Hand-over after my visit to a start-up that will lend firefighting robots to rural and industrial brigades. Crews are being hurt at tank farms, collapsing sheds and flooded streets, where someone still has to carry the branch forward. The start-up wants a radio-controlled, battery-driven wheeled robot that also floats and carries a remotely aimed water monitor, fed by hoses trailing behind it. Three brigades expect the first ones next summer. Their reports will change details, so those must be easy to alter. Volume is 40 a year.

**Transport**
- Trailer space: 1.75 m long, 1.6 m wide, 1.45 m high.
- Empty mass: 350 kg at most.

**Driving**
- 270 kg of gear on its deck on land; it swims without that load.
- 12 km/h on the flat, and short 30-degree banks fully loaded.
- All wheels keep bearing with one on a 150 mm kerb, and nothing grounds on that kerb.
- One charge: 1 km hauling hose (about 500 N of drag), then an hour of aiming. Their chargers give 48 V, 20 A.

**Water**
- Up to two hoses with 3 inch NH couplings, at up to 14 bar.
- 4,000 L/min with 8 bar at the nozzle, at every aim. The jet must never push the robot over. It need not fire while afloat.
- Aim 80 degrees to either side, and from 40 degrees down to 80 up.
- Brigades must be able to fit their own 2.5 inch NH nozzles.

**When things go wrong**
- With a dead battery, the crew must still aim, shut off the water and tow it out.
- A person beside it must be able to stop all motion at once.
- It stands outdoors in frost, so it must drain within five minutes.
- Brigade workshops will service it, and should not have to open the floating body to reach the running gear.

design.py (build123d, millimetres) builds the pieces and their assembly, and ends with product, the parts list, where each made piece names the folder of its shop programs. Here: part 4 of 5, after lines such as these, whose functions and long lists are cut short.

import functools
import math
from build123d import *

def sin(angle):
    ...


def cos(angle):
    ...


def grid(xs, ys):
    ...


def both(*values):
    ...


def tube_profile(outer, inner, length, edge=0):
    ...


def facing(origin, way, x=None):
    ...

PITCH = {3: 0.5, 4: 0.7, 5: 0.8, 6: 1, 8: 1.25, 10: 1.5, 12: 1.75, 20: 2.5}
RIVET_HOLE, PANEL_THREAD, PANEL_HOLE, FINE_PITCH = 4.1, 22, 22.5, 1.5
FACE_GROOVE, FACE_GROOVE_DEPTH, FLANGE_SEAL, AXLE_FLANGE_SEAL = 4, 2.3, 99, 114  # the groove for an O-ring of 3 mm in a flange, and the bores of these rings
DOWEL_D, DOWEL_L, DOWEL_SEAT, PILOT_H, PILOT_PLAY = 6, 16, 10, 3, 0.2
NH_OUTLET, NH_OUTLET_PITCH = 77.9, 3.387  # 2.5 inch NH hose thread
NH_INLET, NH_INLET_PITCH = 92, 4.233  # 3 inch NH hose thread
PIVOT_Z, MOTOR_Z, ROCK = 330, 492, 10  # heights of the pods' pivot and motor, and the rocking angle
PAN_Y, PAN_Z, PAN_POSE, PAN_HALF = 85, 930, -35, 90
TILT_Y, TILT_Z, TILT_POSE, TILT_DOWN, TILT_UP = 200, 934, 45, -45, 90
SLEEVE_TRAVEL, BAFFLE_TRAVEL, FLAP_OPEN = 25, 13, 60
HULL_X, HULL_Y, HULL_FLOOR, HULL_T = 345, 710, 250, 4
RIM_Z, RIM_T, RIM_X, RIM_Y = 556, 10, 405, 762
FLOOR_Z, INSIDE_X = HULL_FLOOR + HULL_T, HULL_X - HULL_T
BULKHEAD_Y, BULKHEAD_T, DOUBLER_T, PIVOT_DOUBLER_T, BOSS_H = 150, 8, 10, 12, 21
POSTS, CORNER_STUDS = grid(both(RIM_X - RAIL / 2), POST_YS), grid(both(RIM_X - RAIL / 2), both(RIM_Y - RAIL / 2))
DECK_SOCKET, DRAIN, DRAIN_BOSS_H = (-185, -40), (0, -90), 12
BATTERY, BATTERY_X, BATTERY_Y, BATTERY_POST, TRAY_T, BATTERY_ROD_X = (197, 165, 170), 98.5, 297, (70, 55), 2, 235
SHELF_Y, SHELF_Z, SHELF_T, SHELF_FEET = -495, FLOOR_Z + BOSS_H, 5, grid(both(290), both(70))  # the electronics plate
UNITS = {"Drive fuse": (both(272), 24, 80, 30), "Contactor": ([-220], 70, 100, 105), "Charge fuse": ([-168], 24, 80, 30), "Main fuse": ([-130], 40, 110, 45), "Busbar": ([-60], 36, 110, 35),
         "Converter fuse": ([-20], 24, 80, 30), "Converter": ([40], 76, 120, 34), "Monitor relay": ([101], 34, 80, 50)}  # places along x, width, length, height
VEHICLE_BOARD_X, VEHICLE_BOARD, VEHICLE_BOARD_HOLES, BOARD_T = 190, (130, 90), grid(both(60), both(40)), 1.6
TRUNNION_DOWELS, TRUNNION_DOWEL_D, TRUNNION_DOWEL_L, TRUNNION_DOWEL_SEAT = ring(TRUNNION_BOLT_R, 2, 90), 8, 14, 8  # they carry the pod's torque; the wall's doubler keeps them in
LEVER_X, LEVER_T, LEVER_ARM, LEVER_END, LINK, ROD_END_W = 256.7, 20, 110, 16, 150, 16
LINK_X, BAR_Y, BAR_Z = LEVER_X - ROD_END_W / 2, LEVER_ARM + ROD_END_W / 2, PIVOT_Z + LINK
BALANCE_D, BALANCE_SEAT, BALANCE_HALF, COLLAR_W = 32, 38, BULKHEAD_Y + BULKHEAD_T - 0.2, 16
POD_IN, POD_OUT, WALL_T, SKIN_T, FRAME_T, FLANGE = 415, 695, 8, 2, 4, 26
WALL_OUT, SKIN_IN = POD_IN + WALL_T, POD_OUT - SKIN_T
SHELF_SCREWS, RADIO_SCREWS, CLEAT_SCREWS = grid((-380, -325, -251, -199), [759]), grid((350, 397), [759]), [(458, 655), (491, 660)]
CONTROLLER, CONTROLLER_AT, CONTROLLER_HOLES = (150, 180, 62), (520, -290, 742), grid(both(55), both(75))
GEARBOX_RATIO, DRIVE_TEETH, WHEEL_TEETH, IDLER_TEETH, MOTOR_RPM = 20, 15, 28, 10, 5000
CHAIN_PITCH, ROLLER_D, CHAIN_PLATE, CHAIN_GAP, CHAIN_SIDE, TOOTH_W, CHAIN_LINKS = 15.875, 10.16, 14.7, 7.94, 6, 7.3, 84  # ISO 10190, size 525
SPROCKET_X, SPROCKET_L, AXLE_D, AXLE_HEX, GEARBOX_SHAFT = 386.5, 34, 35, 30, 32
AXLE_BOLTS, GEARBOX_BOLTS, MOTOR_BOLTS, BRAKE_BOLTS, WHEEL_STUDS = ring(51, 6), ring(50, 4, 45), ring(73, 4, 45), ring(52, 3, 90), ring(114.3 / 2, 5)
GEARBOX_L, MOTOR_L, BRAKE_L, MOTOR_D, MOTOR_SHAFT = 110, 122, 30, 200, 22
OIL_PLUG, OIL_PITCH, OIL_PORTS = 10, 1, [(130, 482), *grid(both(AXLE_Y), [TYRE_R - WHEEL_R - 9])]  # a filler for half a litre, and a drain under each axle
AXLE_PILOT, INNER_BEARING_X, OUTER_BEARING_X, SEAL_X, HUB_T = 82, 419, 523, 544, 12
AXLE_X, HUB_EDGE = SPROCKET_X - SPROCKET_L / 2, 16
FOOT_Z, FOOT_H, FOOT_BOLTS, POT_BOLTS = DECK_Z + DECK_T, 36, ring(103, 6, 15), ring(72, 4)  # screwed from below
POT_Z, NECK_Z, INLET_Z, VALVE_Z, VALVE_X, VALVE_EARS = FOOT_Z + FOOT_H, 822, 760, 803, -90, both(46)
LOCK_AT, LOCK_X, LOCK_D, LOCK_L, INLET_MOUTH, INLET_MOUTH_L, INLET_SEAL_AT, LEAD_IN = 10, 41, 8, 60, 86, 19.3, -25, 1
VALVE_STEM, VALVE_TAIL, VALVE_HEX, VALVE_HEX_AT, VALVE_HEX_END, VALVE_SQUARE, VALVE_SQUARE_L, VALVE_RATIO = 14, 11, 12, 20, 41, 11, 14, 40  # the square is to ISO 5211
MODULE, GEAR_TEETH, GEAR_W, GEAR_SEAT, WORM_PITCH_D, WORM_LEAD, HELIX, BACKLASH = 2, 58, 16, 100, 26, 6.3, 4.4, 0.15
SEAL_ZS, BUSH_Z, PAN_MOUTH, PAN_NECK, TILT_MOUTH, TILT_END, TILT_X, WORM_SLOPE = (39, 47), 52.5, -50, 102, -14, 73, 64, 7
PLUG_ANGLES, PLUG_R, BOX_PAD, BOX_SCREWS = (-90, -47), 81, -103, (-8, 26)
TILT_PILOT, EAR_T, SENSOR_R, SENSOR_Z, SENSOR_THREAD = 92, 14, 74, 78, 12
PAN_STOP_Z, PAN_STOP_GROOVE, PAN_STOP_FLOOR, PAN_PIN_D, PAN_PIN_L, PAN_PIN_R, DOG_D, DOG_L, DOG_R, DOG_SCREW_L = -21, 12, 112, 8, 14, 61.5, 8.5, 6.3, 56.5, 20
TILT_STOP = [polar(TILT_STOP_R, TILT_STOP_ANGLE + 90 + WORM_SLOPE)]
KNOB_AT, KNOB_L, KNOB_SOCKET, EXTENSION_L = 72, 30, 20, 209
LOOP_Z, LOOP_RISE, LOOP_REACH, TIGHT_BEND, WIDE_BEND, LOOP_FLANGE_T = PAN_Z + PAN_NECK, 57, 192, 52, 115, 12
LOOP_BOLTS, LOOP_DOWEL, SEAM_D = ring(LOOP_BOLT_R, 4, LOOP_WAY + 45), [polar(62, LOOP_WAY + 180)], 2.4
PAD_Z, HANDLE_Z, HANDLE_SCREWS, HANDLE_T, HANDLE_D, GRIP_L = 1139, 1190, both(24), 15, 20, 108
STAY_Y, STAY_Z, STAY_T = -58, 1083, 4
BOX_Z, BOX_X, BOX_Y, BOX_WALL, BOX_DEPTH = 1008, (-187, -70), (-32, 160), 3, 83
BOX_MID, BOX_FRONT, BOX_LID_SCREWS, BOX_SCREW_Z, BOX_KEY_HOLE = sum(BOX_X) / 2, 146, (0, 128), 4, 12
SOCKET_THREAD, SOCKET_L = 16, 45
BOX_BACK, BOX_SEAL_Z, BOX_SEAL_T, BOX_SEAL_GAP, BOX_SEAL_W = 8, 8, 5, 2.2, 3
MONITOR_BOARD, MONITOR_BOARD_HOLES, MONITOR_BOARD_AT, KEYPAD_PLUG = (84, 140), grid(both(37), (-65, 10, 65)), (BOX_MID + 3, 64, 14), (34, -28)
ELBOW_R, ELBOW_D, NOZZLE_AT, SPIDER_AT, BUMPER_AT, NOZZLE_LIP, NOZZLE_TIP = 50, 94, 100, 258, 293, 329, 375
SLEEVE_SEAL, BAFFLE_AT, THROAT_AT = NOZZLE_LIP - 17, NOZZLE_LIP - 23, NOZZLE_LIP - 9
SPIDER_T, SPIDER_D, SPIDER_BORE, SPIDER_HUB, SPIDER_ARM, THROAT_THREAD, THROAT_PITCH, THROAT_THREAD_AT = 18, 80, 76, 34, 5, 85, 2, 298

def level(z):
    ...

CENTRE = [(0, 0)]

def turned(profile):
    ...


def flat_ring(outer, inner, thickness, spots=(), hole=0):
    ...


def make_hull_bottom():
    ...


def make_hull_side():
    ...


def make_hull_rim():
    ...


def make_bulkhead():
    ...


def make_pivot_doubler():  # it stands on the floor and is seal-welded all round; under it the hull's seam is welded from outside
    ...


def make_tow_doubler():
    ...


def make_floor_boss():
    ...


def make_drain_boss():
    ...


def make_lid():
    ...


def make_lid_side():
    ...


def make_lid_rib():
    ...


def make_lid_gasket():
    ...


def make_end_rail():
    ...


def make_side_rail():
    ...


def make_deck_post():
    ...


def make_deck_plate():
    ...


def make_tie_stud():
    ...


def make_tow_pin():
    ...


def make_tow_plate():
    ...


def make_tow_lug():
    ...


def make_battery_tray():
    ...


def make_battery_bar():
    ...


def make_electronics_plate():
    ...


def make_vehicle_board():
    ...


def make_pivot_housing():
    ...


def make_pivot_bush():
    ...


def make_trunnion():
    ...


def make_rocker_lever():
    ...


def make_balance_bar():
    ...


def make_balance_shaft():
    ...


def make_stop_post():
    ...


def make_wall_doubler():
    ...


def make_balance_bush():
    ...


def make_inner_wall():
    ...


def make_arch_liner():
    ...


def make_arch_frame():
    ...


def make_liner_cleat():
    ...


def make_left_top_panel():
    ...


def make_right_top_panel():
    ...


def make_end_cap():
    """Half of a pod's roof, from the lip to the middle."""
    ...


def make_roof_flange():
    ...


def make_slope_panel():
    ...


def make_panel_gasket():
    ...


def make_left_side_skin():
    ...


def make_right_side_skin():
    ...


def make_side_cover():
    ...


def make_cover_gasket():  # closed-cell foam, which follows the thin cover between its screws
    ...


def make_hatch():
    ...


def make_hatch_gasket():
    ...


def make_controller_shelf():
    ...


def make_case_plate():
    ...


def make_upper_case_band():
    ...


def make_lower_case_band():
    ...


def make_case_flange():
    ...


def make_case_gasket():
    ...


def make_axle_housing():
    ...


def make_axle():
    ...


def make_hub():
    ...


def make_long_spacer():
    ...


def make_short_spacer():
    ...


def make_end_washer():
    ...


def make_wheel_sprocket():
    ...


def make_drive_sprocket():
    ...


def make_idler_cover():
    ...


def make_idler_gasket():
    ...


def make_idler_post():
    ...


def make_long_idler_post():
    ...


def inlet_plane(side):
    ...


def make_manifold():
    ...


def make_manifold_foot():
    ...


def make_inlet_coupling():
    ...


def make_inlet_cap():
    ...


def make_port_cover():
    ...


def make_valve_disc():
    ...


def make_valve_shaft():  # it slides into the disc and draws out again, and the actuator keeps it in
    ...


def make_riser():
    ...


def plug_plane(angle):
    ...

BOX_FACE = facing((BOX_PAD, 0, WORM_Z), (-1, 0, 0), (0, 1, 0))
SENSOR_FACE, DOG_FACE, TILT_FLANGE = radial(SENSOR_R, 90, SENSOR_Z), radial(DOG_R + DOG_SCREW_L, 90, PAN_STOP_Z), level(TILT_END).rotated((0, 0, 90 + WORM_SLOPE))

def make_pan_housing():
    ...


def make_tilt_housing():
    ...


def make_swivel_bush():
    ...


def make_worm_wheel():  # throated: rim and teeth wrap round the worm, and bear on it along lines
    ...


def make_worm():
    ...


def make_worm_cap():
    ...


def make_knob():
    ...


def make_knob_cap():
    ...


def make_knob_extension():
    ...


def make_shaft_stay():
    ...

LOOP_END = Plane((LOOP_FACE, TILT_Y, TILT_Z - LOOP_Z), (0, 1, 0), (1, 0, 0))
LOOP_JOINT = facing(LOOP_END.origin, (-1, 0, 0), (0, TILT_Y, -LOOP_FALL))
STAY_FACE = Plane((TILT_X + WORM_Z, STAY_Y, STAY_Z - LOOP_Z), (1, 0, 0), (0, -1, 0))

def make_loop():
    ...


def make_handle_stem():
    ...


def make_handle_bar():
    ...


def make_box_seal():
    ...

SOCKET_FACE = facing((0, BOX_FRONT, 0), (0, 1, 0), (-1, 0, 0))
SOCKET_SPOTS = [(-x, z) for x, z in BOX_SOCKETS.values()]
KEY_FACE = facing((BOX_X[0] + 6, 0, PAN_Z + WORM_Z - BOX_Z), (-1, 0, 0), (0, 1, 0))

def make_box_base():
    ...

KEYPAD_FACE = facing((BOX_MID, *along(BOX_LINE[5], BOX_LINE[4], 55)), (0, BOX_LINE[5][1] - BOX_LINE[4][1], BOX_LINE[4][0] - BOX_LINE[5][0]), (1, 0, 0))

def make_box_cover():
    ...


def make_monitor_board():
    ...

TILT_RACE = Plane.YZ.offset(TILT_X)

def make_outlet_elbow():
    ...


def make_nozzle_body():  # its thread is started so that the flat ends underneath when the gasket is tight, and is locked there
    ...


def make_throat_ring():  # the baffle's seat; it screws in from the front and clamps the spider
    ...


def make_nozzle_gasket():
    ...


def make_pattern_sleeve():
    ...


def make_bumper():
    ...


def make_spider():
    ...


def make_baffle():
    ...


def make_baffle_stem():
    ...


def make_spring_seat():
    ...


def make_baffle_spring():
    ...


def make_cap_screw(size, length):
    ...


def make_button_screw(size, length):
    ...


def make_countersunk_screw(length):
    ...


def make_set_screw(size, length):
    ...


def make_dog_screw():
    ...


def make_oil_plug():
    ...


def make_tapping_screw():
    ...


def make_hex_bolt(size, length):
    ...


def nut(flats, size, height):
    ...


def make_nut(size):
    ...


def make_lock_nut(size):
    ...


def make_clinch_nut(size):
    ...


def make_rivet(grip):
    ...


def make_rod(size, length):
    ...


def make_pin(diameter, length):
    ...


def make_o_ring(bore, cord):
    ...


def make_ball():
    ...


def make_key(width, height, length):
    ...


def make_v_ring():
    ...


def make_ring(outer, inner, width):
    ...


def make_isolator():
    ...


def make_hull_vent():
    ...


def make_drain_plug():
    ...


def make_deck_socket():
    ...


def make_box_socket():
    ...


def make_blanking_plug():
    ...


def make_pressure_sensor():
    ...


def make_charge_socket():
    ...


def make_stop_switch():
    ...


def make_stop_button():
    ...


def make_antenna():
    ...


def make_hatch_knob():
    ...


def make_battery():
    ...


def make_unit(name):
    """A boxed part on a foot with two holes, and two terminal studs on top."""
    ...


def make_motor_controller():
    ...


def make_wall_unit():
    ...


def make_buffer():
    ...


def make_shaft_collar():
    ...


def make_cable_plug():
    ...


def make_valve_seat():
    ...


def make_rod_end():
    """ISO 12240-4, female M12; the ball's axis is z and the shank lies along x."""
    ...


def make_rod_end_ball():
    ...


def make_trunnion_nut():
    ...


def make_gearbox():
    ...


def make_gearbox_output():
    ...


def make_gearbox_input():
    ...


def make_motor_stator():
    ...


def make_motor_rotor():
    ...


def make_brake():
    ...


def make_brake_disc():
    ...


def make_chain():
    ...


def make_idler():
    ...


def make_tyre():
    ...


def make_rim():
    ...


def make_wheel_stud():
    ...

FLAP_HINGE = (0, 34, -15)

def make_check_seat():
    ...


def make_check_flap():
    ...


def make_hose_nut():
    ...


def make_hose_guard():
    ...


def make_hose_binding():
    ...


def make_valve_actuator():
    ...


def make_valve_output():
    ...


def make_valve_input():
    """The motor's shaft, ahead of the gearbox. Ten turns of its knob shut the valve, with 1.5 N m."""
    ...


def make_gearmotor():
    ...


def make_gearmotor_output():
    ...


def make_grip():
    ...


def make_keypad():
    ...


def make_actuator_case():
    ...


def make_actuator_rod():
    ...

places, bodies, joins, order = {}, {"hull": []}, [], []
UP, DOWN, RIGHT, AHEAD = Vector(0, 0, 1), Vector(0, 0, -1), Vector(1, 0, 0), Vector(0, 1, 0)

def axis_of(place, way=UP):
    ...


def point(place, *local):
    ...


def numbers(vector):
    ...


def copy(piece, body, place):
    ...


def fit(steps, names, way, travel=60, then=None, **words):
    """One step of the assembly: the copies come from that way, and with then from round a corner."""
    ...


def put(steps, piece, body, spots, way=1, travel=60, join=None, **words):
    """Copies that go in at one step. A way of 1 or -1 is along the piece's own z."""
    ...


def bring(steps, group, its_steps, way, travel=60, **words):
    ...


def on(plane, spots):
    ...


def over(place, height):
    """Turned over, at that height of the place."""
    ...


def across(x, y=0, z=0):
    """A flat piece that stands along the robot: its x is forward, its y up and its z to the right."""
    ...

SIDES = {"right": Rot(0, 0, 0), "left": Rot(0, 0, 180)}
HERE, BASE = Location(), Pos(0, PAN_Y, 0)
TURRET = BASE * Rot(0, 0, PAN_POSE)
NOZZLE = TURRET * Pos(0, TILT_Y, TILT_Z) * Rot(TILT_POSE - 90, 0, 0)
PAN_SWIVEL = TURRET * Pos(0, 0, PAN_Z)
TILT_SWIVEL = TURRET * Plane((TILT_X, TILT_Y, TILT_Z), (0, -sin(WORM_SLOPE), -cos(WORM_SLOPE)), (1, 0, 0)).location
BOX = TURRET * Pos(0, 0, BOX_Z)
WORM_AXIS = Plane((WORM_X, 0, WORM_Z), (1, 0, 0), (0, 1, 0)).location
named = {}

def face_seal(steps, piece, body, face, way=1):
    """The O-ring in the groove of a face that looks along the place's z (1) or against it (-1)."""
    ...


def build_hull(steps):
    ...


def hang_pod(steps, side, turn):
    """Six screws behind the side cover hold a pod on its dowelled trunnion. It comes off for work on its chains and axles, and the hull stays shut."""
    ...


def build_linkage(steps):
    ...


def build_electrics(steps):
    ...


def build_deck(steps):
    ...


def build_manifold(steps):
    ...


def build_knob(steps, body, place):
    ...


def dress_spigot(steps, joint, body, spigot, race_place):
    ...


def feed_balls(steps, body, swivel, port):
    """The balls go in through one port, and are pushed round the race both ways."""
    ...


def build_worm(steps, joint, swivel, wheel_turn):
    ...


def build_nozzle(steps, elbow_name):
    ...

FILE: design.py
def build_monitor(steps):
    build_manifold(steps)
    loop, body = TURRET * Pos(0, 0, LOOP_Z), []
    housing = named["pan housing"] = put(body, "Pan housing", "turret", PAN_SWIVEL)
    put(body, "Loop", "turret", loop, join=("weld", housing))
    bring(steps, "pan body", body, UP, 130)
    feed_balls(steps, "turret", PAN_SWIVEL, PLUG_ANGLES[0])
    for angle in PLUG_ANGLES:
        put(steps, "Set screw M12x12", "turret", PAN_SWIVEL * plug_plane(angle).offset(-1.5).location, travel=25, join=("glue", housing))  # set just clear of the balls
    put(steps, "Dog screw", "turret", PAN_SWIVEL * DOG_FACE.location, travel=25, join=("glue", housing))
    put(steps, "Pressure sensor", "turret", PAN_SWIVEL * SENSOR_FACE.location, travel=25, join=("glue", housing))
    build_knob(steps, "pan worm", build_worm(steps, "pan", PAN_SWIVEL, -PAN_POSE))
    tilt, outlet = [], []
    housing = put(tilt, "Tilt housing", "turret", TILT_SWIVEL)
    put(tilt, "Dowel", "turret", on(TILT_SWIVEL * TILT_FLANGE.offset(-DOWEL_SEAT).location, LOOP_DOWEL), join=("press", housing))
    put(tilt, "Cap screw M10x16", "turret", over(TILT_SWIVEL * Pos(*TILT_STOP[0]), TILT_MOUTH), join=("glue", housing))
    elbow_name = put(outlet, "Outlet elbow", "outlet", NOZZLE)
    dress_spigot(outlet, "tilt", "outlet", elbow_name, NOZZLE * TILT_RACE.location)
    bring(tilt, "outlet", outlet, -axis_of(TILT_SWIVEL), 100)
    feed_balls(tilt, "turret", TILT_SWIVEL, 0)
    put(tilt, "Set screw M12x12", "turret", TILT_SWIVEL * plug_plane(0).offset(-1.5).location, travel=25, join=("glue", housing))
    tail = build_worm(tilt, "tilt", TILT_SWIVEL, TILT_POSE + WORM_SLOPE)
    end, ahead = loop * LOOP_END.location, axis_of(TURRET, AHEAD)
    face_seal(steps, "O-ring 99x3", "turret", loop * LOOP_JOINT.location)
    bring(steps, "tilt joint", tilt, -axis_of(end), 8, then=[ahead * 300])
    put(steps, "Cap screw M8x25", "turret", on(end * Pos(0, 0, LOOP_FLANGE_T), LOOP_BOLTS), travel=130)
    extension = put(steps, "Knob extension", "tilt worm", tail, travel=25, then=[DOWN * 6, axis_of(tail) * 240])
    put(steps, "Set screw M5x6", "tilt worm", tail * facing((11, 0, 12), (1, 0, 0)).location, travel=10, join=("glue", extension))
    stay = loop * STAY_FACE.location
    put(steps, "Shaft stay", "turret", stay, axis_of(tail))
    put(steps, "Button screw M6x12", "turret", stay * Pos(0, 0, STAY_T))
    build_knob(steps, "tilt worm", tail * Pos(0, 0, EXTENSION_L))
    nozzle = []
    build_nozzle(nozzle, elbow_name)
    bring(steps, "nozzle", nozzle, axis_of(NOZZLE))
    stem, handle = TURRET * across(-HANDLE_T / 2, 0, PAD_Z), []
    bar = TURRET * across(0, 0, HANDLE_Z)
    rod = put(handle, "Handle bar", "turret", bar)
    put(handle, "Handle stem", "turret", stem, travel=130, join=("glue", rod))
    for place in (bar * Pos(0, 0, HANDLE_T / 2), over(bar, -HANDLE_T / 2)):
        put(handle, "Grip", "turret", place, travel=120, join=("glue", rod))
    bring(steps, "handle", handle, UP)
    put(steps, "Cap screw M6x20", "turret", on(TURRET * Pos(0, 0, PAD_Z + 9), grid([0], HANDLE_SCREWS)), travel=80)
    left, base, cover = axis_of(TURRET, -RIGHT), [], []
    tray = put(base, "Box base", "turret", BOX)
    sockets = on(BOX * SOCKET_FACE.location, SOCKET_SPOTS)
    for piece, spots in (("Supply socket", sockets[:1]), ("Box socket", sockets[1:])):
        put(base, piece, "turret", spots)
    put(base, "Socket nut", "turret", [over(socket, -BOX_WALL) for socket in sockets], travel=40, then=[UP * 110])
    bring(steps, "box base", base, left, 120)
    seats = on(PAN_SWIVEL * BOX_FACE.offset(BOX_BACK).location, grid(BOX_SCREWS, [0]))
    put(steps, "Wide washer M6", "turret", seats, travel=20, then=[axis_of(BOX, AHEAD) * 24, UP * 120])
    put(steps, "Cap screw M6x16", "turret", [seat * Pos(0, 0, 1.6) for seat in seats], travel=100, join=("glue", named["pan housing"]))
    put(steps, "Blanking plug", "turret", on(BOX * KEY_FACE.location, grid(BOX_SCREWS, [0])), join=("press", tray))
    card = BOX * Pos(*MONITOR_BOARD_AT)
    put(steps, "Monitor board", "turret", card, travel=100)
    put(steps, "Tapping screw", "turret", on(card * Pos(0, 0, BOARD_T), MONITOR_BOARD_HOLES), travel=100)
    put(steps, "Box seal", "turret", BOX * Pos(0, 0, BOX_SEAL_Z), travel=30, then=[left * 150], join=("glue", tray))
    shell = put(cover, "Box cover", "turret", BOX)
    put(cover, "Keypad", "turret", BOX * KEYPAD_FACE.location, join=("glue", shell))
    bring(steps, "box cover", cover, UP, 30, then=[left * 150])
    put(steps, "Tapping screw", "turret", on(BOX * facing((BOX_X[0], 0, BOX_SCREW_Z), (-1, 0, 0), (0, 1, 0)).location, grid(BOX_LID_SCREWS, [0])))


WHEELS = [f"{side} {end} wheel" for side in SIDES for end in ("front", "rear")]


def build_robot():
    build_hull(order)
    build_linkage(order)
    for side, turn in SIDES.items():
        hang_pod(order, side, turn)
    build_electrics(order)
    build_deck(order)
    monitor = []
    build_monitor(monitor)
    bring(order, "monitor", monitor, UP, 260)
    put(order, "Cap screw M10x90", "hull", on(level(FOOT_Z), POSTS), UP, 220)
    inlet = BASE * inlet_plane(1).location
    fit(order, [copy(piece, "hull", inlet) for piece in ("Hose nut", "Hose guard", "Hose binding")], axis_of(inlet))
    for wheel in WHEELS:
        axle, hub, _ = named[wheel]
        rim = hub * Pos(0, 0, HUB_T)
        named[wheel, "tyre"] = copy("Tyre", wheel, facing(rim.position, -RIGHT, UP).location)
        fit(order, [copy("Rim", wheel, rim), named[wheel, "tyre"]], axis_of(axle), 280)
        put(order, "Nut M12", wheel, on(rim * Pos(0, 0, 4), WHEEL_STUDS), travel=140)


def way(body, place, *corners):
    """Corners of a cable's way, in a place's coordinates, fast to that body."""
    return [(body, (place * Pos(*corner)).position) for corner in corners]


def lead(d, finish, corners, bend=4):
    """A cable along the corners, which are rounded at so many diameters."""
    legs = [b[1] - a[1] for a, b in zip(corners, corners[1:])]
    room = [leg.length * (0.95 if k in (0, len(legs) - 1) else 0.48) for k, leg in enumerate(legs)]
    through = [(*corners[0], legs[0])]
    for k, (body, corner) in enumerate(corners[1:-1]):
        before, after = legs[k].normalized(), legs[k + 1].normalized()
        half = before.get_angle(after) / 2
        back = max(1, min(bend * d * sin(half) / cos(half), room[k], room[k + 1]))
        through += [(body, corner - before * back, before), (body, corner + after * back, after)]
    return {"d": d, "finish": finish, "through": [[body, [round(v, 2) for v in at], numbers(heading.normalized())] for body, at, heading in [*through, (*corners[-1], legs[-1])]]}


def copies(piece, shape):
    return [shape.moved(place) for place in places[piece]]


if __name__ == "__main__":
    build_robot()
    assembly = Compound(children=[
        *copies("Hull bottom", make_hull_bottom()),  # Hull bottom
        *copies("Hull side", make_hull_side()),  # Hull side
        *copies("Bulkhead", make_bulkhead()),  # Bulkhead
        *copies("Pivot doubler", make_pivot_doubler()),  # Pivot doubler
        *copies("Battery tray", make_battery_tray()),  # Battery tray
        *copies("Floor boss", make_floor_boss()),  # Floor boss
        *copies("Drain boss", make_drain_boss()),  # Drain boss
        *copies("Tow doubler", make_tow_doubler()),  # Tow doubler
        *copies("Hull rim", make_hull_rim()),  # Hull rim
        *copies("Tow plate", make_tow_plate()),  # Tow plate
        *copies("Tow lug", make_tow_lug()),  # Tow lug
        *copies("Tow pin", make_tow_pin()),  # Tow pin
        *copies("Tie stud", make_tie_stud()),  # Tie stud
        *copies("Lock nut M10", make_lock_nut(10)),  # Lock nut M10
        *copies("Hex bolt M10x40", make_hex_bolt(10, 40)),  # Hex bolt M10x40
        *copies("Isolator", make_isolator()),  # Isolator
        *copies("Panel nut", nut(27, PANEL_THREAD, 6)),  # Panel nut
        *copies("Hull vent", make_hull_vent()),  # Hull vent
        *copies("Drain plug", make_drain_plug()),  # Drain plug
        *copies("Buffer", make_buffer()),  # Buffer
        *copies("Pivot housing", make_pivot_housing()),  # Pivot housing
        *copies("Pivot bush", make_pivot_bush()),  # Pivot bush
        *copies("Cap screw M10x30", make_cap_screw(10, 30)),  # Cap screw M10x30
        *copies("V-ring", make_v_ring()),  # V-ring
        *copies("Cap screw M8x25", make_cap_screw(8, 25)),  # Cap screw M8x25
        *copies("Inner wall", make_inner_wall()),  # Inner wall
        *copies("Wall doubler", make_wall_doubler()),  # Wall doubler
        *copies("Stop post", make_stop_post()),  # Stop post
        *copies("Arch liner", make_arch_liner()),  # Arch liner
        *copies("Arch frame", make_arch_frame()),  # Arch frame
        *copies("Pod drain boss", make_drain_boss()),  # Pod drain boss
        *copies("Liner cleat", make_liner_cleat()),  # Liner cleat
        *copies("Button screw M5x16", make_button_screw(5, 16)),  # Button screw M5x16
        *copies("Trunnion", make_trunnion()),  # Trunnion
        *copies("Trunnion dowel", make_pin(TRUNNION_DOWEL_D, TRUNNION_DOWEL_L)),  # Trunnion dowel
        *copies("Cap screw M8x30", make_cap_screw(8, 30)),  # Cap screw M8x30
        *copies("Cable plug", make_cable_plug()),  # Cable plug
        *copies("O-ring 55x3", make_o_ring(55, 3)),  # O-ring 55x3
        *copies("O-ring 99x3", make_o_ring(FLANGE_SEAL, 3)),  # O-ring 99x3
        *copies("Axle housing", make_axle_housing()),  # Axle housing
        *copies("O-ring 114x3", make_o_ring(AXLE_FLANGE_SEAL, 3)),  # O-ring 114x3
        *copies("Axle bearing outer", make_ring(72, 50.1, 17)),  # Axle bearing outer
        *copies("Axle bearing inner", make_ring(50, AXLE_D, 17)),  # Axle bearing inner
        *copies("Long spacer", make_long_spacer()),  # Long spacer
        *copies("Axle seal", make_ring(72, 45, 10)),  # Axle seal
        *copies("Cap screw M8x20", make_cap_screw(8, 20)),  # Cap screw M8x20
        *copies("Axle", make_axle()),  # Axle
        *copies("Hub", make_hub()),  # Hub
        *copies("Wheel stud", make_wheel_stud()),  # Wheel stud
        *copies("Short spacer", make_short_spacer()),  # Short spacer
        *copies("Wheel sprocket", make_wheel_sprocket()),  # Wheel sprocket
        *copies("End washer", make_end_washer()),  # End washer
        *copies("Hex bolt M10x25", make_hex_bolt(10, 25)),  # Hex bolt M10x25
        *copies("Gearbox", make_gearbox()),  # Gearbox
        *copies("Gearbox output", make_gearbox_output()),  # Gearbox output
        *copies("Gearbox input", make_gearbox_input()),  # Gearbox input
        *copies("Motor stator", make_motor_stator()),  # Motor stator
        *copies("Motor rotor", make_motor_rotor()),  # Motor rotor
        *copies("Brake", make_brake()),  # Brake
        *copies("Brake disc", make_brake_disc()),  # Brake disc
        *copies("Cap screw M6x20", make_cap_screw(6, 20)),  # Cap screw M6x20
        *copies("Countersunk screw M8x25", make_countersunk_screw(25)),  # Countersunk screw M8x25
        *copies("Drive sprocket", make_drive_sprocket()),  # Drive sprocket
        *copies("Chain", make_chain()),  # Chain
        *copies("Case plate", make_case_plate()),  # Case plate
        *copies("Upper case band", make_upper_case_band()),  # Upper case band
        *copies("Lower case band", make_lower_case_band()),  # Lower case band
        *copies("Case flange", make_case_flange()),  # Case flange
        *copies("Case gasket", make_case_gasket()),  # Case gasket
        *copies("Button screw M5x12", make_button_screw(5, 12)),  # Button screw M5x12
        *copies("Oil plug", make_oil_plug()),  # Oil plug
        *copies("Idler gasket", make_idler_gasket()),  # Idler gasket
        *copies("Idler cover", make_idler_cover()),  # Idler cover
        *copies("Idler post", make_idler_post()),  # Idler post
        *copies("Long idler post", make_long_idler_post()),  # Long idler post
        *copies("Idler", make_idler()),  # Idler
        *copies("Button screw M6x16", make_button_screw(6, 16)),  # Button screw M6x16
        *copies("Controller shelf", make_controller_shelf()),  # Controller shelf
        *copies("Motor controller", make_motor_controller()),  # Motor controller
        *copies("Cap screw M6x12", make_cap_screw(6, 12)),  # Cap screw M6x12
        *copies("Button screw M5x20", make_button_screw(5, 20)),  # Button screw M5x20
        *copies("Lock nut M5", make_lock_nut(5)),  # Lock nut M5
        *copies("Radio receiver", make_wall_unit()),  # Radio receiver
        *copies("End cap", make_end_cap()),  # End cap
        *copies("Roof flange", make_roof_flange()),  # Roof flange
        *copies("Clinch nut M4", make_clinch_nut(4)),  # Clinch nut M4
        *copies("Panel gasket", make_panel_gasket()),  # Panel gasket
        *copies("Slope panel", make_slope_panel()),  # Slope panel
        *copies("Button screw M4x8", make_button_screw(4, 8)),  # Button screw M4x8
        *copies("Hex bolt M5x12", make_hex_bolt(5, 12)),  # Hex bolt M5x12
        *copies("Right top panel", make_right_top_panel()),  # Right top panel
        *copies("Clinch nut M6", make_clinch_nut(6)),  # Clinch nut M6
        *copies("Stop switch", make_stop_switch()),  # Stop switch
        *copies("Stop button", make_stop_button()),  # Stop button
        *copies("Antenna", make_antenna()),  # Antenna
        *copies("Rivet 4x10", make_rivet(10)),  # Rivet 4x10
        *copies("Right side skin", make_right_side_skin()),  # Right side skin
        *copies("Clinch nut M5", make_clinch_nut(5)),  # Clinch nut M5
        *copies("Rivet 4x4", make_rivet(4)),  # Rivet 4x4
        *copies("Rivet 4x6", make_rivet(6)),  # Rivet 4x6
        *copies("Cover gasket", make_cover_gasket()),  # Cover gasket
        *copies("Side cover", make_side_cover()),  # Side cover
        *copies("Hatch gasket", make_hatch_gasket()),  # Hatch gasket
        *copies("Hatch", make_hatch()),  # Hatch
        *copies("Hatch knob", make_hatch_knob()),  # Hatch knob
        *copies("Battery monitor", make_wall_unit()),  # Battery monitor
        *copies("Left top panel", make_left_top_panel()),  # Left top panel
        *copies("Left side skin", make_left_side_skin()),  # Left side skin
        *copies("Charge socket", make_charge_socket()),  # Charge socket
        *copies("Balance bar", make_balance_bar()),  # Balance bar
        *copies("Balance bush", make_balance_bush()),  # Balance bush
        *copies("Shaft collar", make_shaft_collar()),  # Shaft collar
        *copies("Balance shaft", make_balance_shaft()),  # Balance shaft
        *copies("Set screw M8x10", make_set_screw(8, 10)),  # Set screw M8x10
        *copies("Rocker lever", make_rocker_lever()),  # Rocker lever
        *copies("Trunnion nut", make_trunnion_nut()),  # Trunnion nut
        *copies("Link stud", make_rod(12, 90)),  # Link stud
        *copies("Thin nut M12", nut(18, 12, 6)),  # Thin nut M12
        *copies("Rod end", make_rod_end()),  # Rod end
        *copies("Rod end ball", make_rod_end_ball()),  # Rod end ball
        *copies("Cap screw M12x35", make_cap_screw(12, 35)),  # Cap screw M12x35
        *copies("Battery", make_battery()),  # Battery
        *copies("Battery stud", make_rod(8, 200)),  # Battery stud
        *copies("Battery bar", make_battery_bar()),  # Battery bar
        *copies("Lock nut M8", make_lock_nut(8)),  # Lock nut M8
        *copies("Electronics plate", make_electronics_plate()),  # Electronics plate
        *copies("Standoff", turned(tube_profile(4.2, 3, 12))),  # Standoff
        *copies("Contactor", make_unit("Contactor")),  # Contactor
        *copies("Drive fuse", make_unit("Drive fuse")),  # Drive fuse
        *copies("Button screw M5x10", make_button_screw(5, 10)),  # Button screw M5x10
        *copies("Charge fuse", make_unit("Charge fuse")),  # Charge fuse
        *copies("Main fuse", make_unit("Main fuse")),  # Main fuse
        *copies("Busbar", make_unit("Busbar")),  # Busbar
        *copies("Converter fuse", make_unit("Converter fuse")),  # Converter fuse
        *copies("Converter", make_unit("Converter")),  # Converter
        *copies("Monitor relay", make_unit("Monitor relay")),  # Monitor relay
        *copies("Vehicle board", make_vehicle_board()),  # Vehicle board
        *copies("Button screw M3x8", make_button_screw(3, 8)),  # Button screw M3x8
        *copies("Lid", make_lid()),  # Lid
        *copies("Lid side", make_lid_side()),  # Lid side
        *copies("Lid rib", make_lid_rib()),  # Lid rib
        *copies("End rail", make_end_rail()),  # End rail
        *copies("Button screw M6x35", make_button_screw(6, 35)),  # Button screw M6x35
        *copies("Lock nut M6", make_lock_nut(6)),  # Lock nut M6
        *copies("Side rail", make_side_rail()),  # Side rail
        *copies("Deck socket", make_deck_socket()),  # Deck socket
        *copies("Lid gasket", make_lid_gasket()),  # Lid gasket
        *copies("Deck post", make_deck_post()),  # Deck post
        *copies("Manifold", make_manifold()),  # Manifold
        *copies("Manifold plug", make_oil_plug()),  # Manifold plug
        *copies("Manifold foot", make_manifold_foot()),  # Manifold foot
        *copies("Cap screw M10x35", make_cap_screw(10, 35)),  # Cap screw M10x35
        *copies("Deck plate", make_deck_plate()),  # Deck plate
        *copies("Countersunk screw M8x40", make_countersunk_screw(40)),  # Countersunk screw M8x40
        *copies("Check seat", make_check_seat()),  # Check seat
        *copies("Check flap", make_check_flap()),  # Check flap
        *copies("Inlet coupling", make_inlet_coupling()),  # Inlet coupling
        *copies("O-ring 79x3", make_o_ring(79, 3)),  # O-ring 79x3
        *copies("Inlet pin", make_pin(LOCK_D + 0.025, LOCK_L)),  # Inlet pin
        *copies("Inlet cap", make_inlet_cap()),  # Inlet cap
        *copies("O-ring 39x3", make_o_ring(39, 3)),  # O-ring 39x3
        *copies("Cap screw M5x35", make_cap_screw(5, 35)),  # Cap screw M5x35
        *copies("Port cover", make_port_cover()),  # Port cover
        *copies("Hex bolt M10x16", make_hex_bolt(10, 16)),  # Hex bolt M10x16
        *copies("Valve seat", make_valve_seat()),  # Valve seat
        *copies("Valve disc", make_valve_disc()),  # Valve disc
        *copies("Valve shaft", make_valve_shaft()),  # Valve shaft
        *copies("O-ring 10.5x2", make_o_ring(10.5, 2)),  # O-ring 10.5x2
        *copies("Valve actuator", make_valve_actuator()),  # Valve actuator
        *copies("Valve output", make_valve_output()),  # Valve output
        *copies("Valve input", make_valve_input()),  # Valve input
        *copies("Knob", make_knob()),  # Knob
        *copies("Set screw M6x25", make_set_screw(6, 25)),  # Set screw M6x25
        *copies("Knob cap", make_knob_cap()),  # Knob cap
        *copies("Riser", make_riser()),  # Riser
        *copies("Dowel", make_pin(DOWEL_D, DOWEL_L)),  # Dowel
        *copies("Stop pin", make_pin(PAN_PIN_D, PAN_PIN_L)),  # Stop pin
        *copies("Cap screw M8x35", make_cap_screw(8, 35)),  # Cap screw M8x35
        *copies("Gear key", make_key(6, 6, 14)),  # Gear key
        *copies("Worm wheel", make_worm_wheel()),  # Worm wheel
        *copies("O-ring 91x3", make_o_ring(91, 3)),  # O-ring 91x3
        *copies("Swivel bush", make_swivel_bush()),  # Swivel bush
        *copies("Pan housing", make_pan_housing()),  # Pan housing
        *copies("Loop", make_loop()),  # Loop
        *copies("Ball", make_ball()),  # Ball
        *copies("Set screw M12x12", make_set_screw(12, 12)),  # Set screw M12x12
        *copies("Dog screw", make_dog_screw()),  # Dog screw
        *copies("Pressure sensor", make_pressure_sensor()),  # Pressure sensor
        *copies("Worm", make_worm()),  # Worm
        *copies("Worm bearing outer", make_ring(32, 18.5, 10)),  # Worm bearing outer
        *copies("Worm bearing inner", make_ring(18.4, 12, 10)),  # Worm bearing inner
        *copies("Worm cap", make_worm_cap()),  # Worm cap
        *copies("Cap screw M4x12", make_cap_screw(4, 12)),  # Cap screw M4x12
        *copies("Gearmotor", make_gearmotor()),  # Gearmotor
        *copies("Gearmotor output", make_gearmotor_output()),  # Gearmotor output
        *copies("Tilt housing", make_tilt_housing()),  # Tilt housing
        *copies("Cap screw M10x16", make_cap_screw(10, 16)),  # Cap screw M10x16
        *copies("Outlet elbow", make_outlet_elbow()),  # Outlet elbow
        *copies("Slow gearmotor", make_gearmotor()),  # Slow gearmotor
        *copies("Slow gearmotor output", make_gearmotor_output()),  # Slow gearmotor output
        *copies("Knob extension", make_knob_extension()),  # Knob extension
        *copies("Set screw M5x6", make_set_screw(5, 6)),  # Set screw M5x6
        *copies("Shaft stay", make_shaft_stay()),  # Shaft stay
        *copies("Button screw M6x12", make_button_screw(6, 12)),  # Button screw M6x12
        *copies("Nozzle body", make_nozzle_body()),  # Nozzle body
        *copies("Throat ring", make_throat_ring()),  # Throat ring
        *copies("Spider", make_spider()),  # Spider
        *copies("Baffle stem", make_baffle_stem()),  # Baffle stem
        *copies("Baffle", make_baffle()),  # Baffle
        *copies("Baffle spring", make_baffle_spring()),  # Baffle spring
        *copies("Spring seat", make_spring_seat()),  # Spring seat
        *copies("Lock nut M12", make_lock_nut(12)),  # Lock nut M12
        *copies("Nozzle gasket", make_nozzle_gasket()),  # Nozzle gasket
        *copies("Pattern sleeve", make_pattern_sleeve()),  # Pattern sleeve
        *copies("Bumper", make_bumper()),  # Bumper
        *copies("Actuator case", make_actuator_case()),  # Actuator case
        *copies("Actuator rod", make_actuator_rod()),  # Actuator rod
        *copies("Cap screw M5x50", make_cap_screw(5, 50)),  # Cap screw M5x50
        *copies("Cap screw M4x25", make_cap_screw(4, 25)),  # Cap screw M4x25
        *copies("Handle bar", make_handle_bar()),  # Handle bar
        *copies("Handle stem", make_handle_stem()),  # Handle stem
        *copies("Grip", make_grip()),  # Grip
        *copies("Box base", make_box_base()),  # Box base
        *copies("Supply socket", make_box_socket()),  # Supply socket
        *copies("Box socket", make_box_socket()),  # Box socket
        *copies("Socket nut", nut(19, SOCKET_THREAD, 3)),  # Socket nut
        *copies("Blanking plug", make_blanking_plug()),  # Blanking plug
        *copies("Wide washer M6", flat_ring(18, 6.4, 1.6)),  # Wide washer M6
        *copies("Cap screw M6x16", make_cap_screw(6, 16)),  # Cap screw M6x16
        *copies("Monitor board", make_monitor_board()),  # Monitor board
        *copies("Tapping screw", make_tapping_screw()),  # Tapping screw
        *copies("Box seal", make_box_seal()),  # Box seal
        *copies("Box cover", make_box_cover()),  # Box cover
        *copies("Keypad", make_keypad()),  # Keypad
        *copies("Cap screw M10x90", make_cap_screw(10, 90)),  # Cap screw M10x90
        *copies("Hose nut", make_hose_nut()),  # Hose nut
        *copies("Hose guard", make_hose_guard()),  # Hose guard
        *copies("Hose binding", make_hose_binding()),  # Hose binding
        *copies("Tyre", make_tyre()),  # Tyre
        *copies("Rim", make_rim()),  # Rim
        *copies("Nut M12", make_nut(12)),  # Nut M12
    ])

    # ------------------------------------------------------------ pieces

    ORANGE, BLACK, SILVER, ANODISED, RUBBER = "#f2590f paint", "#19191b paint", "#a8a9aa paint", "#141416 anodised aluminium", "black rubber"
    SHEET, BAR, CASTING, STAINLESS = "aluminium 5052-H32", "aluminium 6061-T6", "aluminium A356", "stainless steel 304"
    made = [
        (SHEET, ORANGE, "Hull bottom", "Hull side", "Hull rim", "Bulkhead", "Pivot doubler", "Tow doubler", "Battery tray", "Lid", "Lid side", "Left top panel", "Right top panel", "End cap", "Roof flange", "Slope panel", "Left side skin", "Right side skin", "Side cover", "Hatch"),
        (SHEET, BLACK, "Arch liner", "Arch frame", "Liner cleat", "Case plate", "Upper case band", "Lower case band", "Case flange", "Tow plate", "Tow lug"),
        (SHEET, "aluminium", "Electronics plate", "Controller shelf", "Shaft stay"),
        (BAR, ORANGE, "Floor boss", "Drain boss"),
        (BAR, BLACK, "Inner wall", "Wall doubler", "Stop post", "Pod drain boss", "End rail", "Side rail", "Deck plate", "Deck post"),
        (BAR, SILVER, "Manifold foot", "Handle stem"),
        (BAR, ANODISED, "Pivot housing", "Axle housing", "Idler cover", "Idler post", "Long idler post", "Inlet coupling", "Inlet cap", "Port cover", "Riser", "Pattern sleeve", "Baffle", "Worm cap", "Knob"),
        (BAR, "aluminium", "Battery bar", "Lid rib", "Handle bar", "Nozzle body", "Throat ring", "Spider", "Valve disc"),
        (CASTING, SILVER, "Manifold", "Pan housing", "Loop"),
        (CASTING, BLACK, "Tilt housing"),
        (CASTING, ANODISED, "Outlet elbow"),
        (STAINLESS, "stainless steel", "Trunnion", "Tie stud", "Tow pin", "Knob extension", "Baffle stem", "Spring seat", "Baffle spring"),
        ("stainless steel 420", "stainless steel", "Valve shaft", "Worm"),
        ("structural steel S355", "nickel", "Axle", "Hub"),
        ("structural steel S355", "zinc steel", "Long spacer", "Short spacer", "End washer", "Rocker lever", "Balance bar", "Balance shaft"),
        ("steel C45", "blackened steel", "Wheel sprocket", "Drive sprocket"),
        ("phosphor bronze", "bronze", "Pivot bush", "Balance bush", "Worm wheel"),
        ("PTFE", "white plastic", "Swivel bush"),
        ("acrylic", "white plastic", "Knob cap"),
        ("PA12", "#141414 plastic", "Box base", "Box cover"),
        ("rubber EPDM", RUBBER, "Lid gasket", "Panel gasket", "Nozzle gasket", "Bumper"),
        ("cork", "#4a3a2a plastic", "Case gasket", "Idler gasket"),
        ("foam", RUBBER, "Hatch gasket", "Cover gasket", "Box seal"),
        ("FR4", "green plastic", "Vehicle board", "Monitor board"),
    ]
    pieces = {name: {"folder": name.lower().replace(" ", "_"), "material": material, "finish": finish} for material, finish, *names in made for name in names}
    pieces["Pod drain boss"]["folder"] = "drain_boss"

    def thread(male, size, z0, z1, pitch=None, spots=CENTRE):
        return [{"male": male, "d": size, "pitch": pitch or PITCH[size], "from": [x, y, z0], "to": [x, y, z1]} for x, y in spots]

    def unit(bought, *parts):
        """Each part of a bought unit: its piece, material, finish, grams, and its threads if it has any."""
        for name, material, finish, grams, *threads in parts:
            pieces[name] = {"bought": bought, "material": material, "finish": finish, "grams": grams, **({"threads": sum(threads, [])} if threads else {})}

    standard = {"Cap screw": "ISO4762", "Button screw": "ISO7380", "Countersunk screw": "ISO10642", "Hex bolt": "ISO4017", "Set screw": "ISO4026", "Nut": "ISO4032", "Thin nut": "ISO4035", "Lock nut": "ISO7040", "Clinch nut": "CLINCH", "Rivet": "RIVET", "O-ring": "ORING"}
    for name in places:
        kind, _, size = name.rpartition(" ")
        if kind in standard and any(c.isdigit() for c in size):
            finish = {"O-ring": ("rubber EPDM", RUBBER), "Rivet": (SHEET, "aluminium")}.get(kind, (STAINLESS, "stainless steel"))
            pieces[name] = {"bought": f"{standard[kind]} {size}", "material": finish[0], "finish": finish[1]}
    for name in ("O-ring 55x3", "O-ring 79x3", "O-ring 99x3", "O-ring 114x3"):
        pieces[name]["material"] = "rubber NBR"  # these meet grease or chain oil as well as water
    pieces["Cap screw M12x35"] |= {"material": "alloy steel 42CrMo4", "finish": "blackened steel"}  # class 12.9: the rod ends bend them

    for name, bought in {"Link stud": "ROD M12x90", "Battery stud": "ROD M8x200", "Standoff": "STANDOFF M3x12", "Dowel": "ISO2338 6x16", "Stop pin": "ISO2338 8x14", "Trunnion dowel": "ISO2338 8x14", "Tapping screw": "TAPPING 2.9x9.5"}.items():
        pieces[name] = {"bought": bought, "material": STAINLESS, "finish": "stainless steel"}

    STEEL, PLASTIC = "alloy steel 42CrMo4", "PA6-GF30"
    neck, long_neck, socket_neck = (thread(True, size, 0, -length, FINE_PITCH) for size, length in ((PANEL_THREAD, 14), (PANEL_THREAD, 30), (SOCKET_THREAD, 10)))
    unit("lock nut M22 x 1.5", ("Panel nut", STAINLESS, "stainless steel", 12, thread(False, PANEL_THREAD, 0, 6, FINE_PITCH)))
    unit("lock nut M16 x 1.5", ("Socket nut", STAINLESS, "stainless steel", 3, thread(False, SOCKET_THREAD, 0, 3, FINE_PITCH)))
    unit("dowel pin 8 x 60, 0.025 oversize, hardened stainless", ("Inlet pin", "stainless steel 420", "stainless steel", 23))
    unit("set screw with dog point ISO 4028 M12 x 20", ("Dog screw", STAINLESS, "stainless steel", 13, thread(True, 12, 0, DOG_L - DOG_SCREW_L)))
    unit("screw plug DIN 908 M10 x 1 with sealing ring", ("Oil plug", STAINLESS, "stainless steel", 8, thread(True, OIL_PLUG, 0, -WALL_T, OIL_PITCH)))
    unit("screw plug DIN 908 M10 x 1 with bonded seal, for water", ("Manifold plug", STAINLESS, "stainless steel", 8, thread(True, OIL_PLUG, 0, -WALL_T, OIL_PITCH)))
    unit("rubber blanking plug for a 12 mm hole", ("Blanking plug", "rubber EPDM", RUBBER, 1))
    unit("wide washer 6.4 x 18 x 1.6, ISO 7093", ("Wide washer M6", STAINLESS, "stainless steel", 3))
    unit("battery isolator switch 48 V 300 A, IP67", ("Isolator", PLASTIC, "black plastic", 250, long_neck))
    unit("membrane vent M22, IP68", ("Hull vent", PLASTIC, "black plastic", 25, neck))
    unit("drain plug M22 with bonded seal", ("Drain plug", STAINLESS, "stainless steel", 70, neck))
    unit("bulkhead socket M22 with its keyed plug, six poles, 20 A, IP67", ("Deck socket", PLASTIC, "black plastic", 60, neck))
    unit("panel socket M16 with leads and its keyed plug, six poles, 16 A, IP67", ("Supply socket", PLASTIC, "black plastic", 30, socket_neck))
    unit("panel socket M16 with leads and its keyed plug, six poles, 8 A, IP67", ("Box socket", PLASTIC, "black plastic", 28, socket_neck))
    unit("pressure sensor 25 bar, 4 to 20 mA, M12 x 1.5, IP67", ("Pressure sensor", STAINLESS, "stainless steel", 70, thread(True, SENSOR_THREAD, 0, -12, FINE_PITCH)))
    unit("charging socket 48 V 20 A with cap, IP67", ("Charge socket", PLASTIC, "black plastic", 45, long_neck))
    unit("emergency stop switch 22 mm, two breaking contacts 24 V 6 A, IP67", ("Stop switch", PLASTIC, "black plastic", 45, long_neck), ("Stop button", PLASTIC, "#c4161c plastic", 12))
    unit("low-profile radio antenna, IP67", ("Antenna", "ASA", "black plastic", 140, neck))
    unit("knurled knob M6 x 12", ("Hatch knob", PLASTIC, "black plastic", 12, thread(True, 6, 0, -12)))
    unit("sealed lead battery (AGM) 12 V 38 Ah, 450 A for 5 s", ("Battery", "ABS", "#2a2a2e plastic", 12500))
    unit("contactor 48 V 300 A with precharge, coil 24 V 12 W", ("Contactor", PLASTIC, "black plastic", 900))
    unit("time-lag fuse 250 A 80 V in its holder", ("Main fuse", PLASTIC, "dark grey plastic", 220))
    unit("time-lag fuse 150 A 80 V in its holder", ("Drive fuse", PLASTIC, "dark grey plastic", 80))
    unit("power relay 24 V 40 A in a holder with its 15 A fuse, coil 24 V 2 W", ("Monitor relay", PLASTIC, "black plastic", 110))
    unit("fuse 25 A 80 V in its holder", ("Charge fuse", PLASTIC, "dark grey plastic", 60))
    unit("fuse 15 A 80 V in its holder", ("Converter fuse", PLASTIC, "dark grey plastic", 60))
    unit("busbar terminal block 400 A", ("Busbar", PLASTIC, "black plastic", 260))
    unit("DC-DC converter 48 V to 24 V 20 A, fused", ("Converter", BAR, "aluminium", 650))
    unit("brushless motor controller 48 V 300 A, CAN, IP67", ("Motor controller", BAR, "dark grey paint", 2300, thread(False, 6, 0, 12, spots=CONTROLLER_HOLES)))
    wall_threads = thread(False, 5, 0, 11, spots=grid(both(math.dist(*RADIO_SCREWS) / 2), [0]))
    unit("radio control receiver 24 V 2 W, CAN, IP67", ("Radio receiver", "ABS", "dark grey plastic", 180, wall_threads))
    unit("battery monitor and charge relay 48 V 20 A, CAN, IP67", ("Battery monitor", "ABS", "dark grey plastic", 220, wall_threads))
    unit("rubber buffer 40 x 20, M8 x 10", ("Buffer", "rubber NR", RUBBER, 50, thread(True, 8, 0, -RIM_T)))
    unit("shaft collar DIN 705 A 32", ("Shaft collar", "mild steel S235", "zinc steel", 140, [{"male": False, "d": 8, "pitch": PITCH[8], "from": [0, -25, COLLAR_W / 2], "to": [0, -BALANCE_D / 2, COLLAR_W / 2]}]))
    unit("split rubber sealing plug for a 36 mm bore and four cables", ("Cable plug", "rubber EPDM", RUBBER, 32))
    unit("EPDM seat liner for a DN80 butterfly valve", ("Valve seat", "rubber EPDM", RUBBER, 35))
    unit("rod end ISO 12240-4, female M12", ("Rod end", STEEL, "zinc steel", 95, [{"male": False, "d": 12, "pitch": PITCH[12], "from": [50, 0, 0], "to": [27, 0, 0]}]), ("Rod end ball", "bearing steel 100Cr6", "steel", 25))
    unit("lock nut KM10, M50 x 1.5", ("Trunnion nut", STEEL, "steel", 140, thread(False, 50, 0, 11, 1.5)))
    unit("planetary gearbox 20:1, size 120, 400 N m, 800 N m in an emergency stop", ("Gearbox", STEEL, "dark grey paint", 5700, thread(False, 8, 0, 20, spots=GEARBOX_BOLTS)),
         ("Gearbox output", STEEL, "steel", 1000, thread(False, 10, AXLE_X + 0.5 - WALL_OUT, AXLE_X + 24.5 - WALL_OUT)), ("Gearbox input", STEEL, "steel", 350))
    unit("brushless motor 48 V 4.5 kW 5000 rpm with Hall sensors and thermistor, IP67", ("Motor stator", BAR, "black paint", 7600, thread(False, 8, 0, 16, spots=MOTOR_BOLTS), thread(False, 6, MOTOR_L, MOTOR_L - 14, spots=BRAKE_BOLTS)), ("Motor rotor", STEEL, "steel", 3400))
    unit("spring-applied flat holding brake 24 V 25 W, 30 N m, sealed, with a latching hand release", ("Brake", STEEL, "zinc steel", 1650), ("Brake disc", STEEL, "steel", 250))
    unit(f"sealed roller chain ISO 10190, size 525, breaking load 44 kN, {CHAIN_LINKS} links", ("Chain", STEEL, "blackened steel", 1550))
    unit(f"idler sprocket, {IDLER_TEETH} teeth, on a sealed ball bearing 6202", ("Idler", STEEL, "zinc steel", 110))
    unit("V-ring seal V-100A", ("V-ring", "rubber NBR", RUBBER, 16))
    unit("angular contact ball bearing 7201 B-2RS, 12 x 32 x 10", ("Worm bearing outer", "bearing steel 100Cr6", "steel", 25), ("Worm bearing inner", "bearing steel 100Cr6", "steel", 12))
    unit("ball bearing 6207-2RS, 35 x 72 x 17", ("Axle bearing outer", "bearing steel 100Cr6", "steel", 190), ("Axle bearing inner", "bearing steel 100Cr6", "steel", 100))
    unit("lip seal DIN 3760, 45 x 72 x 10", ("Axle seal", "rubber NBR", RUBBER, 35))
    unit("parallel key DIN 6885 A 6 x 6 x 14", ("Gear key", STAINLESS, "stainless steel", 4))
    unit("knurled wheel stud M12 x 34", ("Wheel stud", "bolt steel 23MnB4", "zinc steel", 38, thread(True, 12, 11, 34)))
    unit("amphibious wheel 24 x 10-8, tyre on a five-stud steel rim", ("Tyre", "rubber NR", RUBBER, 8500), ("Rim", "steel DC01", BLACK, 3000))
    unit("swing check valve insert DN65", ("Check seat", STAINLESS, "stainless steel", 230), ("Check flap", STAINLESS, "black paint", 75))
    unit("fire hose DN80 with bound-in coupling, 3 inch NH", ("Hose nut", BAR, "aluminium", 950, thread(False, NH_INLET, 44, 70, NH_INLET_PITCH)), ("Hose guard", "rubber EPDM", "#28327d plastic", 110), ("Hose binding", "rubber EPDM", "#a82a24 plastic", 60))
    unit("quarter-turn valve actuator 24 V 30 W, 40 N m, with limit switches and an override shaft ahead of its planetary gearbox 40:1",
         ("Valve actuator", BAR, ANODISED, 750), ("Valve output", STAINLESS, "stainless steel", 70), ("Valve input", STAINLESS, "stainless steel", 85))
    unit("geared servo motor 24 V 3.5 A 55 W 232 rpm with encoder, IP67", ("Gearmotor", BAR, ANODISED, 520), ("Gearmotor output", STAINLESS, "stainless steel", 60))
    unit("geared servo motor 24 V 3 A 43 W 97 rpm with encoder, IP67", ("Slow gearmotor", BAR, ANODISED, 550), ("Slow gearmotor output", STAINLESS, "stainless steel", 60))
    unit("linear screw actuator 24 V 15 W, 400 N, 25 mm, with position sensor, IP67", ("Actuator case", BAR, ANODISED, 380), ("Actuator rod", STAINLESS, "stainless steel", 80))
    unit("bearing ball 10 mm, polyamide-imide", ("Ball", "PPS-GF40", "#8a6a2a plastic", 0.75))
    unit("finger grip for a 20 mm bar", ("Grip", "rubber EPDM", RUBBER, 55))
    unit("membrane keypad, 8 keys", ("Keypad", "PC", "white plastic", 18))
    for name, threads in {
        "Floor boss": thread(False, 8, BOSS_H, 0), "Tie stud": thread(True, 10, -3, -38), "Tow pin": thread(True, 12, -3, -38), "Trunnion": thread(True, 50, -161, -172, FINE_PITCH), "Inlet coupling": thread(True, NH_INLET, 43, 70, NH_INLET_PITCH),
        "Outlet elbow": thread(True, NH_OUTLET, NOZZLE_AT, 125.4, NH_OUTLET_PITCH), "Throat ring": thread(True, THROAT_THREAD, THROAT_THREAD_AT, THROAT_AT - 4, THROAT_PITCH),
        "Nozzle body": thread(False, NH_OUTLET, NOZZLE_AT, 121, NH_OUTLET_PITCH) + thread(False, THROAT_THREAD, THROAT_AT - 0.3, THROAT_THREAD_AT - 2, THROAT_PITCH),
        **dict.fromkeys(("Drain boss", "Pod drain boss"), thread(False, PANEL_THREAD, DRAIN_BOSS_H, 0, FINE_PITCH)),
        "Baffle stem": thread(True, 12, 130, 146) + thread(True, 12, BAFFLE_AT + 4, BAFFLE_AT + 30), "Baffle": thread(False, 12, BAFFLE_AT, BAFFLE_AT + 32),
    }.items():
        pieces[name]["threads"] = threads

    # ------------------------------------------------------------ joints

    def joint(name, kind, carrier, body, at, axis, **words):
        return {"name": name, "type": kind, "on": carrier, "moves": body, "at": at, "axis": numbers(axis), **words}

    CHAIN_RATIO = WHEEL_TEETH / DRIVE_TEETH
    jet = axis_of(NOZZLE)
    # The baffle lifts at 3 bar and is fully open at 5.5; its 2000 mm2 then pass 4500 L/min at 8 bar, with both hoses coupled, and the jet pushes back with 3 kN.
    # The robot bears that only with the nozzle 35 degrees up or more. Below, the valve throttles by the pressure sensor: to 1.2 kN (4.6 bar) when level, 1 kN at 45 degrees down.
    # The tilt sensor on the vehicle board shuts the valve if the hull heels or rears, as it does afloat. Over the pods the nozzle is kept 15 degrees up.
    joints = [joint("balance", "hinge", "hull", "balance bar", [0, BAR_Y, BAR_Z], AHEAD, range=[-4.4, 4.4], holds_by="load")]
    loops, couples, drives, stops = [], [], [], []
    for side, turn_by in SIDES.items():
        pod, x = f"{side} pod", axis_of(turn_by, RIGHT).X
        joints += [joint(f"{side} rock", "hinge", "hull", pod, [x * HULL_X, 0, PIVOT_Z], RIGHT, range=[-ROCK, ROCK], holds_by="load"),
                   joint(f"{side} link", "ball", "balance bar", f"{side} link", [x * LINK_X, LEVER_ARM, BAR_Z], UP, range=[-8, 8]),
                   joint(f"{side} sprocket", "hinge", pod, f"{side} sprocket", [x * WALL_OUT, 0, MOTOR_Z], -RIGHT),
                   joint(f"{side} motor", "hinge", pod, f"{side} motor", [x * (WALL_OUT + GEARBOX_L), 0, MOTOR_Z], -RIGHT)]
        loops.append({"between": [f"{side} link", pod], "type": "ball", "at": [x * LINK_X, LEVER_ARM, PIVOT_Z], "axis": [1, 0, 0]})
        stops += [{"joint": f"{side} rock", "at": round(end * x * ROCK), "between": list(pair)} for end, pair in zip((-1, 1), zip(named[side, "posts"], named[side, "buffers"]))]
        front, rear = (f"{side} {end} wheel" for end in ("front", "rear"))
        joints += [joint(wheel, "hinge", pod, wheel, point(named[wheel][0], 0, 0, OUTER_BEARING_X), -RIGHT) for wheel in (front, rear)]
        couples += [{"follows": f"{side} sprocket", "drive": rear, "between": [named[side, "sprocket"], named[rear, "sprocket"]], "belt": named[rear, "chain"]},
                    {"follows": front, "drive": f"{side} sprocket", "between": [named[front, "sprocket"], named[side, "sprocket"]], "belt": named[front, "chain"]},
                    {"follows": f"{side} motor", "drive": f"{side} sprocket", "ratio": GEARBOX_RATIO, "between": named[side, "gearbox"][:0:-1], "unit": True}]
        drives.append({"joint": rear, "by": named[side, "motor"], "rated": 289, "peak": 670, "speed": round(MOTOR_RPM * 6 / GEARBOX_RATIO / CHAIN_RATIO), "brake": True})
        seat, ring_name, flap_name = named[f"{side} flap"]
        opened = FLAP_OPEN * (x > 0)
        joints.append(joint(f"{side} flap", "hinge", "hull", f"{side} flap", point(seat, *FLAP_HINGE), axis_of(seat, RIGHT), range=[-opened, FLAP_OPEN - opened], holds_by="load"))
        stops.append({"joint": f"{side} flap", "at": -opened, "between": [flap_name, ring_name]})
    joints += [joint("valve", "hinge", "hull", "valve", point(BASE, 0, 0, VALVE_Z), RIGHT, range=[0, 90]),
               joint("valve knob", "hinge", "hull", "valve knob", point(BASE, VALVE_X, 0, VALVE_Z), RIGHT),
               joint("pan", "hinge", "hull", "turret", point(PAN_SWIVEL), UP, range=[-PAN_HALF - PAN_POSE, PAN_HALF - PAN_POSE]),
               joint("tilt", "hinge", "turret", "outlet", point(TILT_SWIVEL), axis_of(TILT_SWIVEL), range=[TILT_DOWN - TILT_POSE, TILT_UP - TILT_POSE]),
               joint("pattern", "slide", "outlet", "sleeve", point(NOZZLE, 0, 0, BUMPER_AT), jet, range=[-SLEEVE_TRAVEL, 0]),
               joint("baffle", "slide", "outlet", "baffle", point(NOZZLE, 0, 0, SPIDER_AT), jet, range=[0, BAFFLE_TRAVEL], holds_by="load")]
    for name, swivel, sense in (("pan", PAN_SWIVEL, -1), ("tilt", TILT_SWIVEL, 1)):
        joints.append(joint(f"{name} worm", "hinge", "turret", f"{name} worm", point(swivel * WORM_AXIS), axis_of(swivel * WORM_AXIS)))
        couples.append({"follows": f"{name} worm", "drive": name, "ratio": sense * GEAR_TEETH, "between": [named[name, "worm"], named[name, "wheel"]]})
    couples.append({"follows": "valve knob", "drive": "valve", "ratio": VALVE_RATIO, "between": named["valve"][:0:-1], "unit": True})
    # 2.2 and 4.2 N m at the gearmotors (3.5 and 6.7 at their current limits), through self-locking worms of 58 : 1 at 44 %
    drives += [{"joint": "pan", "by": named["pan", "motor"], "rated": 56, "peak": 89, "speed": 24}, {"joint": "tilt", "by": named["tilt", "motor"], "rated": 107, "peak": 170, "speed": 10},
               {"joint": "pattern", "by": ["Actuator case-1", "Actuator rod-1"], "rated": 400, "peak": 600, "speed": 8}, {"joint": "valve", "by": named["valve"][:2], "rated": 40, "peak": 60, "speed": 15}]
    stops += [{"joint": "pan", "at": end * PAN_HALF - PAN_POSE, "between": ["Dog screw-1", pin]} for end, pin in zip((-1, 1), named["pan", "pins"])]
    stops += [{"joint": "tilt", "at": limit - TILT_POSE, "between": ["Outlet elbow-1", "Cap screw M10x16-1"]} for limit in (TILT_DOWN, TILT_UP)]
    stops += [{"joint": "pattern", "at": -SLEEVE_TRAVEL, "between": ["Pattern sleeve-1", "Nozzle body-1"]}, {"joint": "pattern", "at": 0, "between": ["Actuator rod-1", "Actuator case-1"]},
              {"joint": "baffle", "at": 0, "between": ["Baffle-1", "Throat ring-1"]}, {"joint": "baffle", "at": BAFFLE_TRAVEL, "between": ["Spring seat-1", "Spider-1"]}]

    # ------------------------------------------------------------ cables
    # 48 V, 210 A (280 A for seconds): four batteries in series > main fuse > isolator > contactor, in 50 mm2 > a 150 A fuse and 25 mm2 for each motor controller; back by the busbar.
    #   Each controller draws 140 A from the batteries at most; it gives its motor the peak of 250 A below half speed.
    # Charging, 20 A: socket > battery monitor > charge fuse > main fuse; back by the left controller's minus stud.
    # 24 V, 20 A: the converter, fed through its fuse from behind the isolator. It feeds the monitor's motors (13.5 A at their limits) through the monitor relay and its 15 A fuse, in 2.5 mm2,
    #   and the vehicle board (3.5 A), which has a fuse for each branch: stop loop with both coils (0.6 A) and brakes (1 A each), each pod's electronics, and the monitor's logic.
    # 3.3 V, 1 A: a regulator on each board, for its processor, CAN driver, encoders, tilt sensor and keypad.
    # Drive motors: three phases of 25 mm2 from their controller, and a lead for Hall sensors and thermistor. Brakes: switched by the vehicle board, through the pod cable and the controller's socket.
    # Stop buttons: the contacts of both lie in series with the coils of contactor and monitor relay and with the brakes, so that either cuts all six drives and applies the brakes.
    #   The right one has a cable of its own; the left one's four cores lie in its pod's cable, and branch off at the controller's socket.
    #   The worms then hold the aim, and the valve's knob shuts off the water.
    # Receiver with its antenna, battery monitor with its charging socket, and both controllers: on the CAN bus, in the pod cables through the hollow trunnions.
    # Pan, tilt, nozzle and valve motors (3.5, 3, 0.7 and 1.3 A; limited to 5.6, 4.9, 1.1 and 1.9 A): four bridges on the monitor board, which reads each one's current; one cable and socket each.
    #   It also carries the encoder of pan or tilt, the nozzle's position sensor or the valve's limit switches. At each start, pan and tilt creep to a hard stop with the valve shut, and count from there.
    # Pressure sensor (4 to 20 mA): its own cable and socket to the monitor board. Keypad: its flat tail.

    RED, YELLOW, GREY = "#b01c18 plastic", "#d8bc28 plastic", "dark grey plastic"
    POST_Y, POST_Z, NEAR, FAR = BATTERY_Y - BATTERY_POST[1], FLOOR_Z + TRAY_T + BATTERY[2] + 9, BATTERY_X - BATTERY_POST[0], BATTERY_X + BATTERY_POST[0]

    def hull(*corners):
        return way("hull", HERE, *corners)

    def stud(name, end, height, dx=0, side=1):
        """Up from a unit's front (1) or rear (-1) terminal to that height; of a pair, the right (1) or the left (-1)."""
        xs, _, length, top = UNITS[name]
        return hull(*[(xs[-(side > 0)] + dx, SHELF_Y + end * (length / 2 - 18), z) for z in (SHELF_Z + SHELF_T + top + 10, height)])
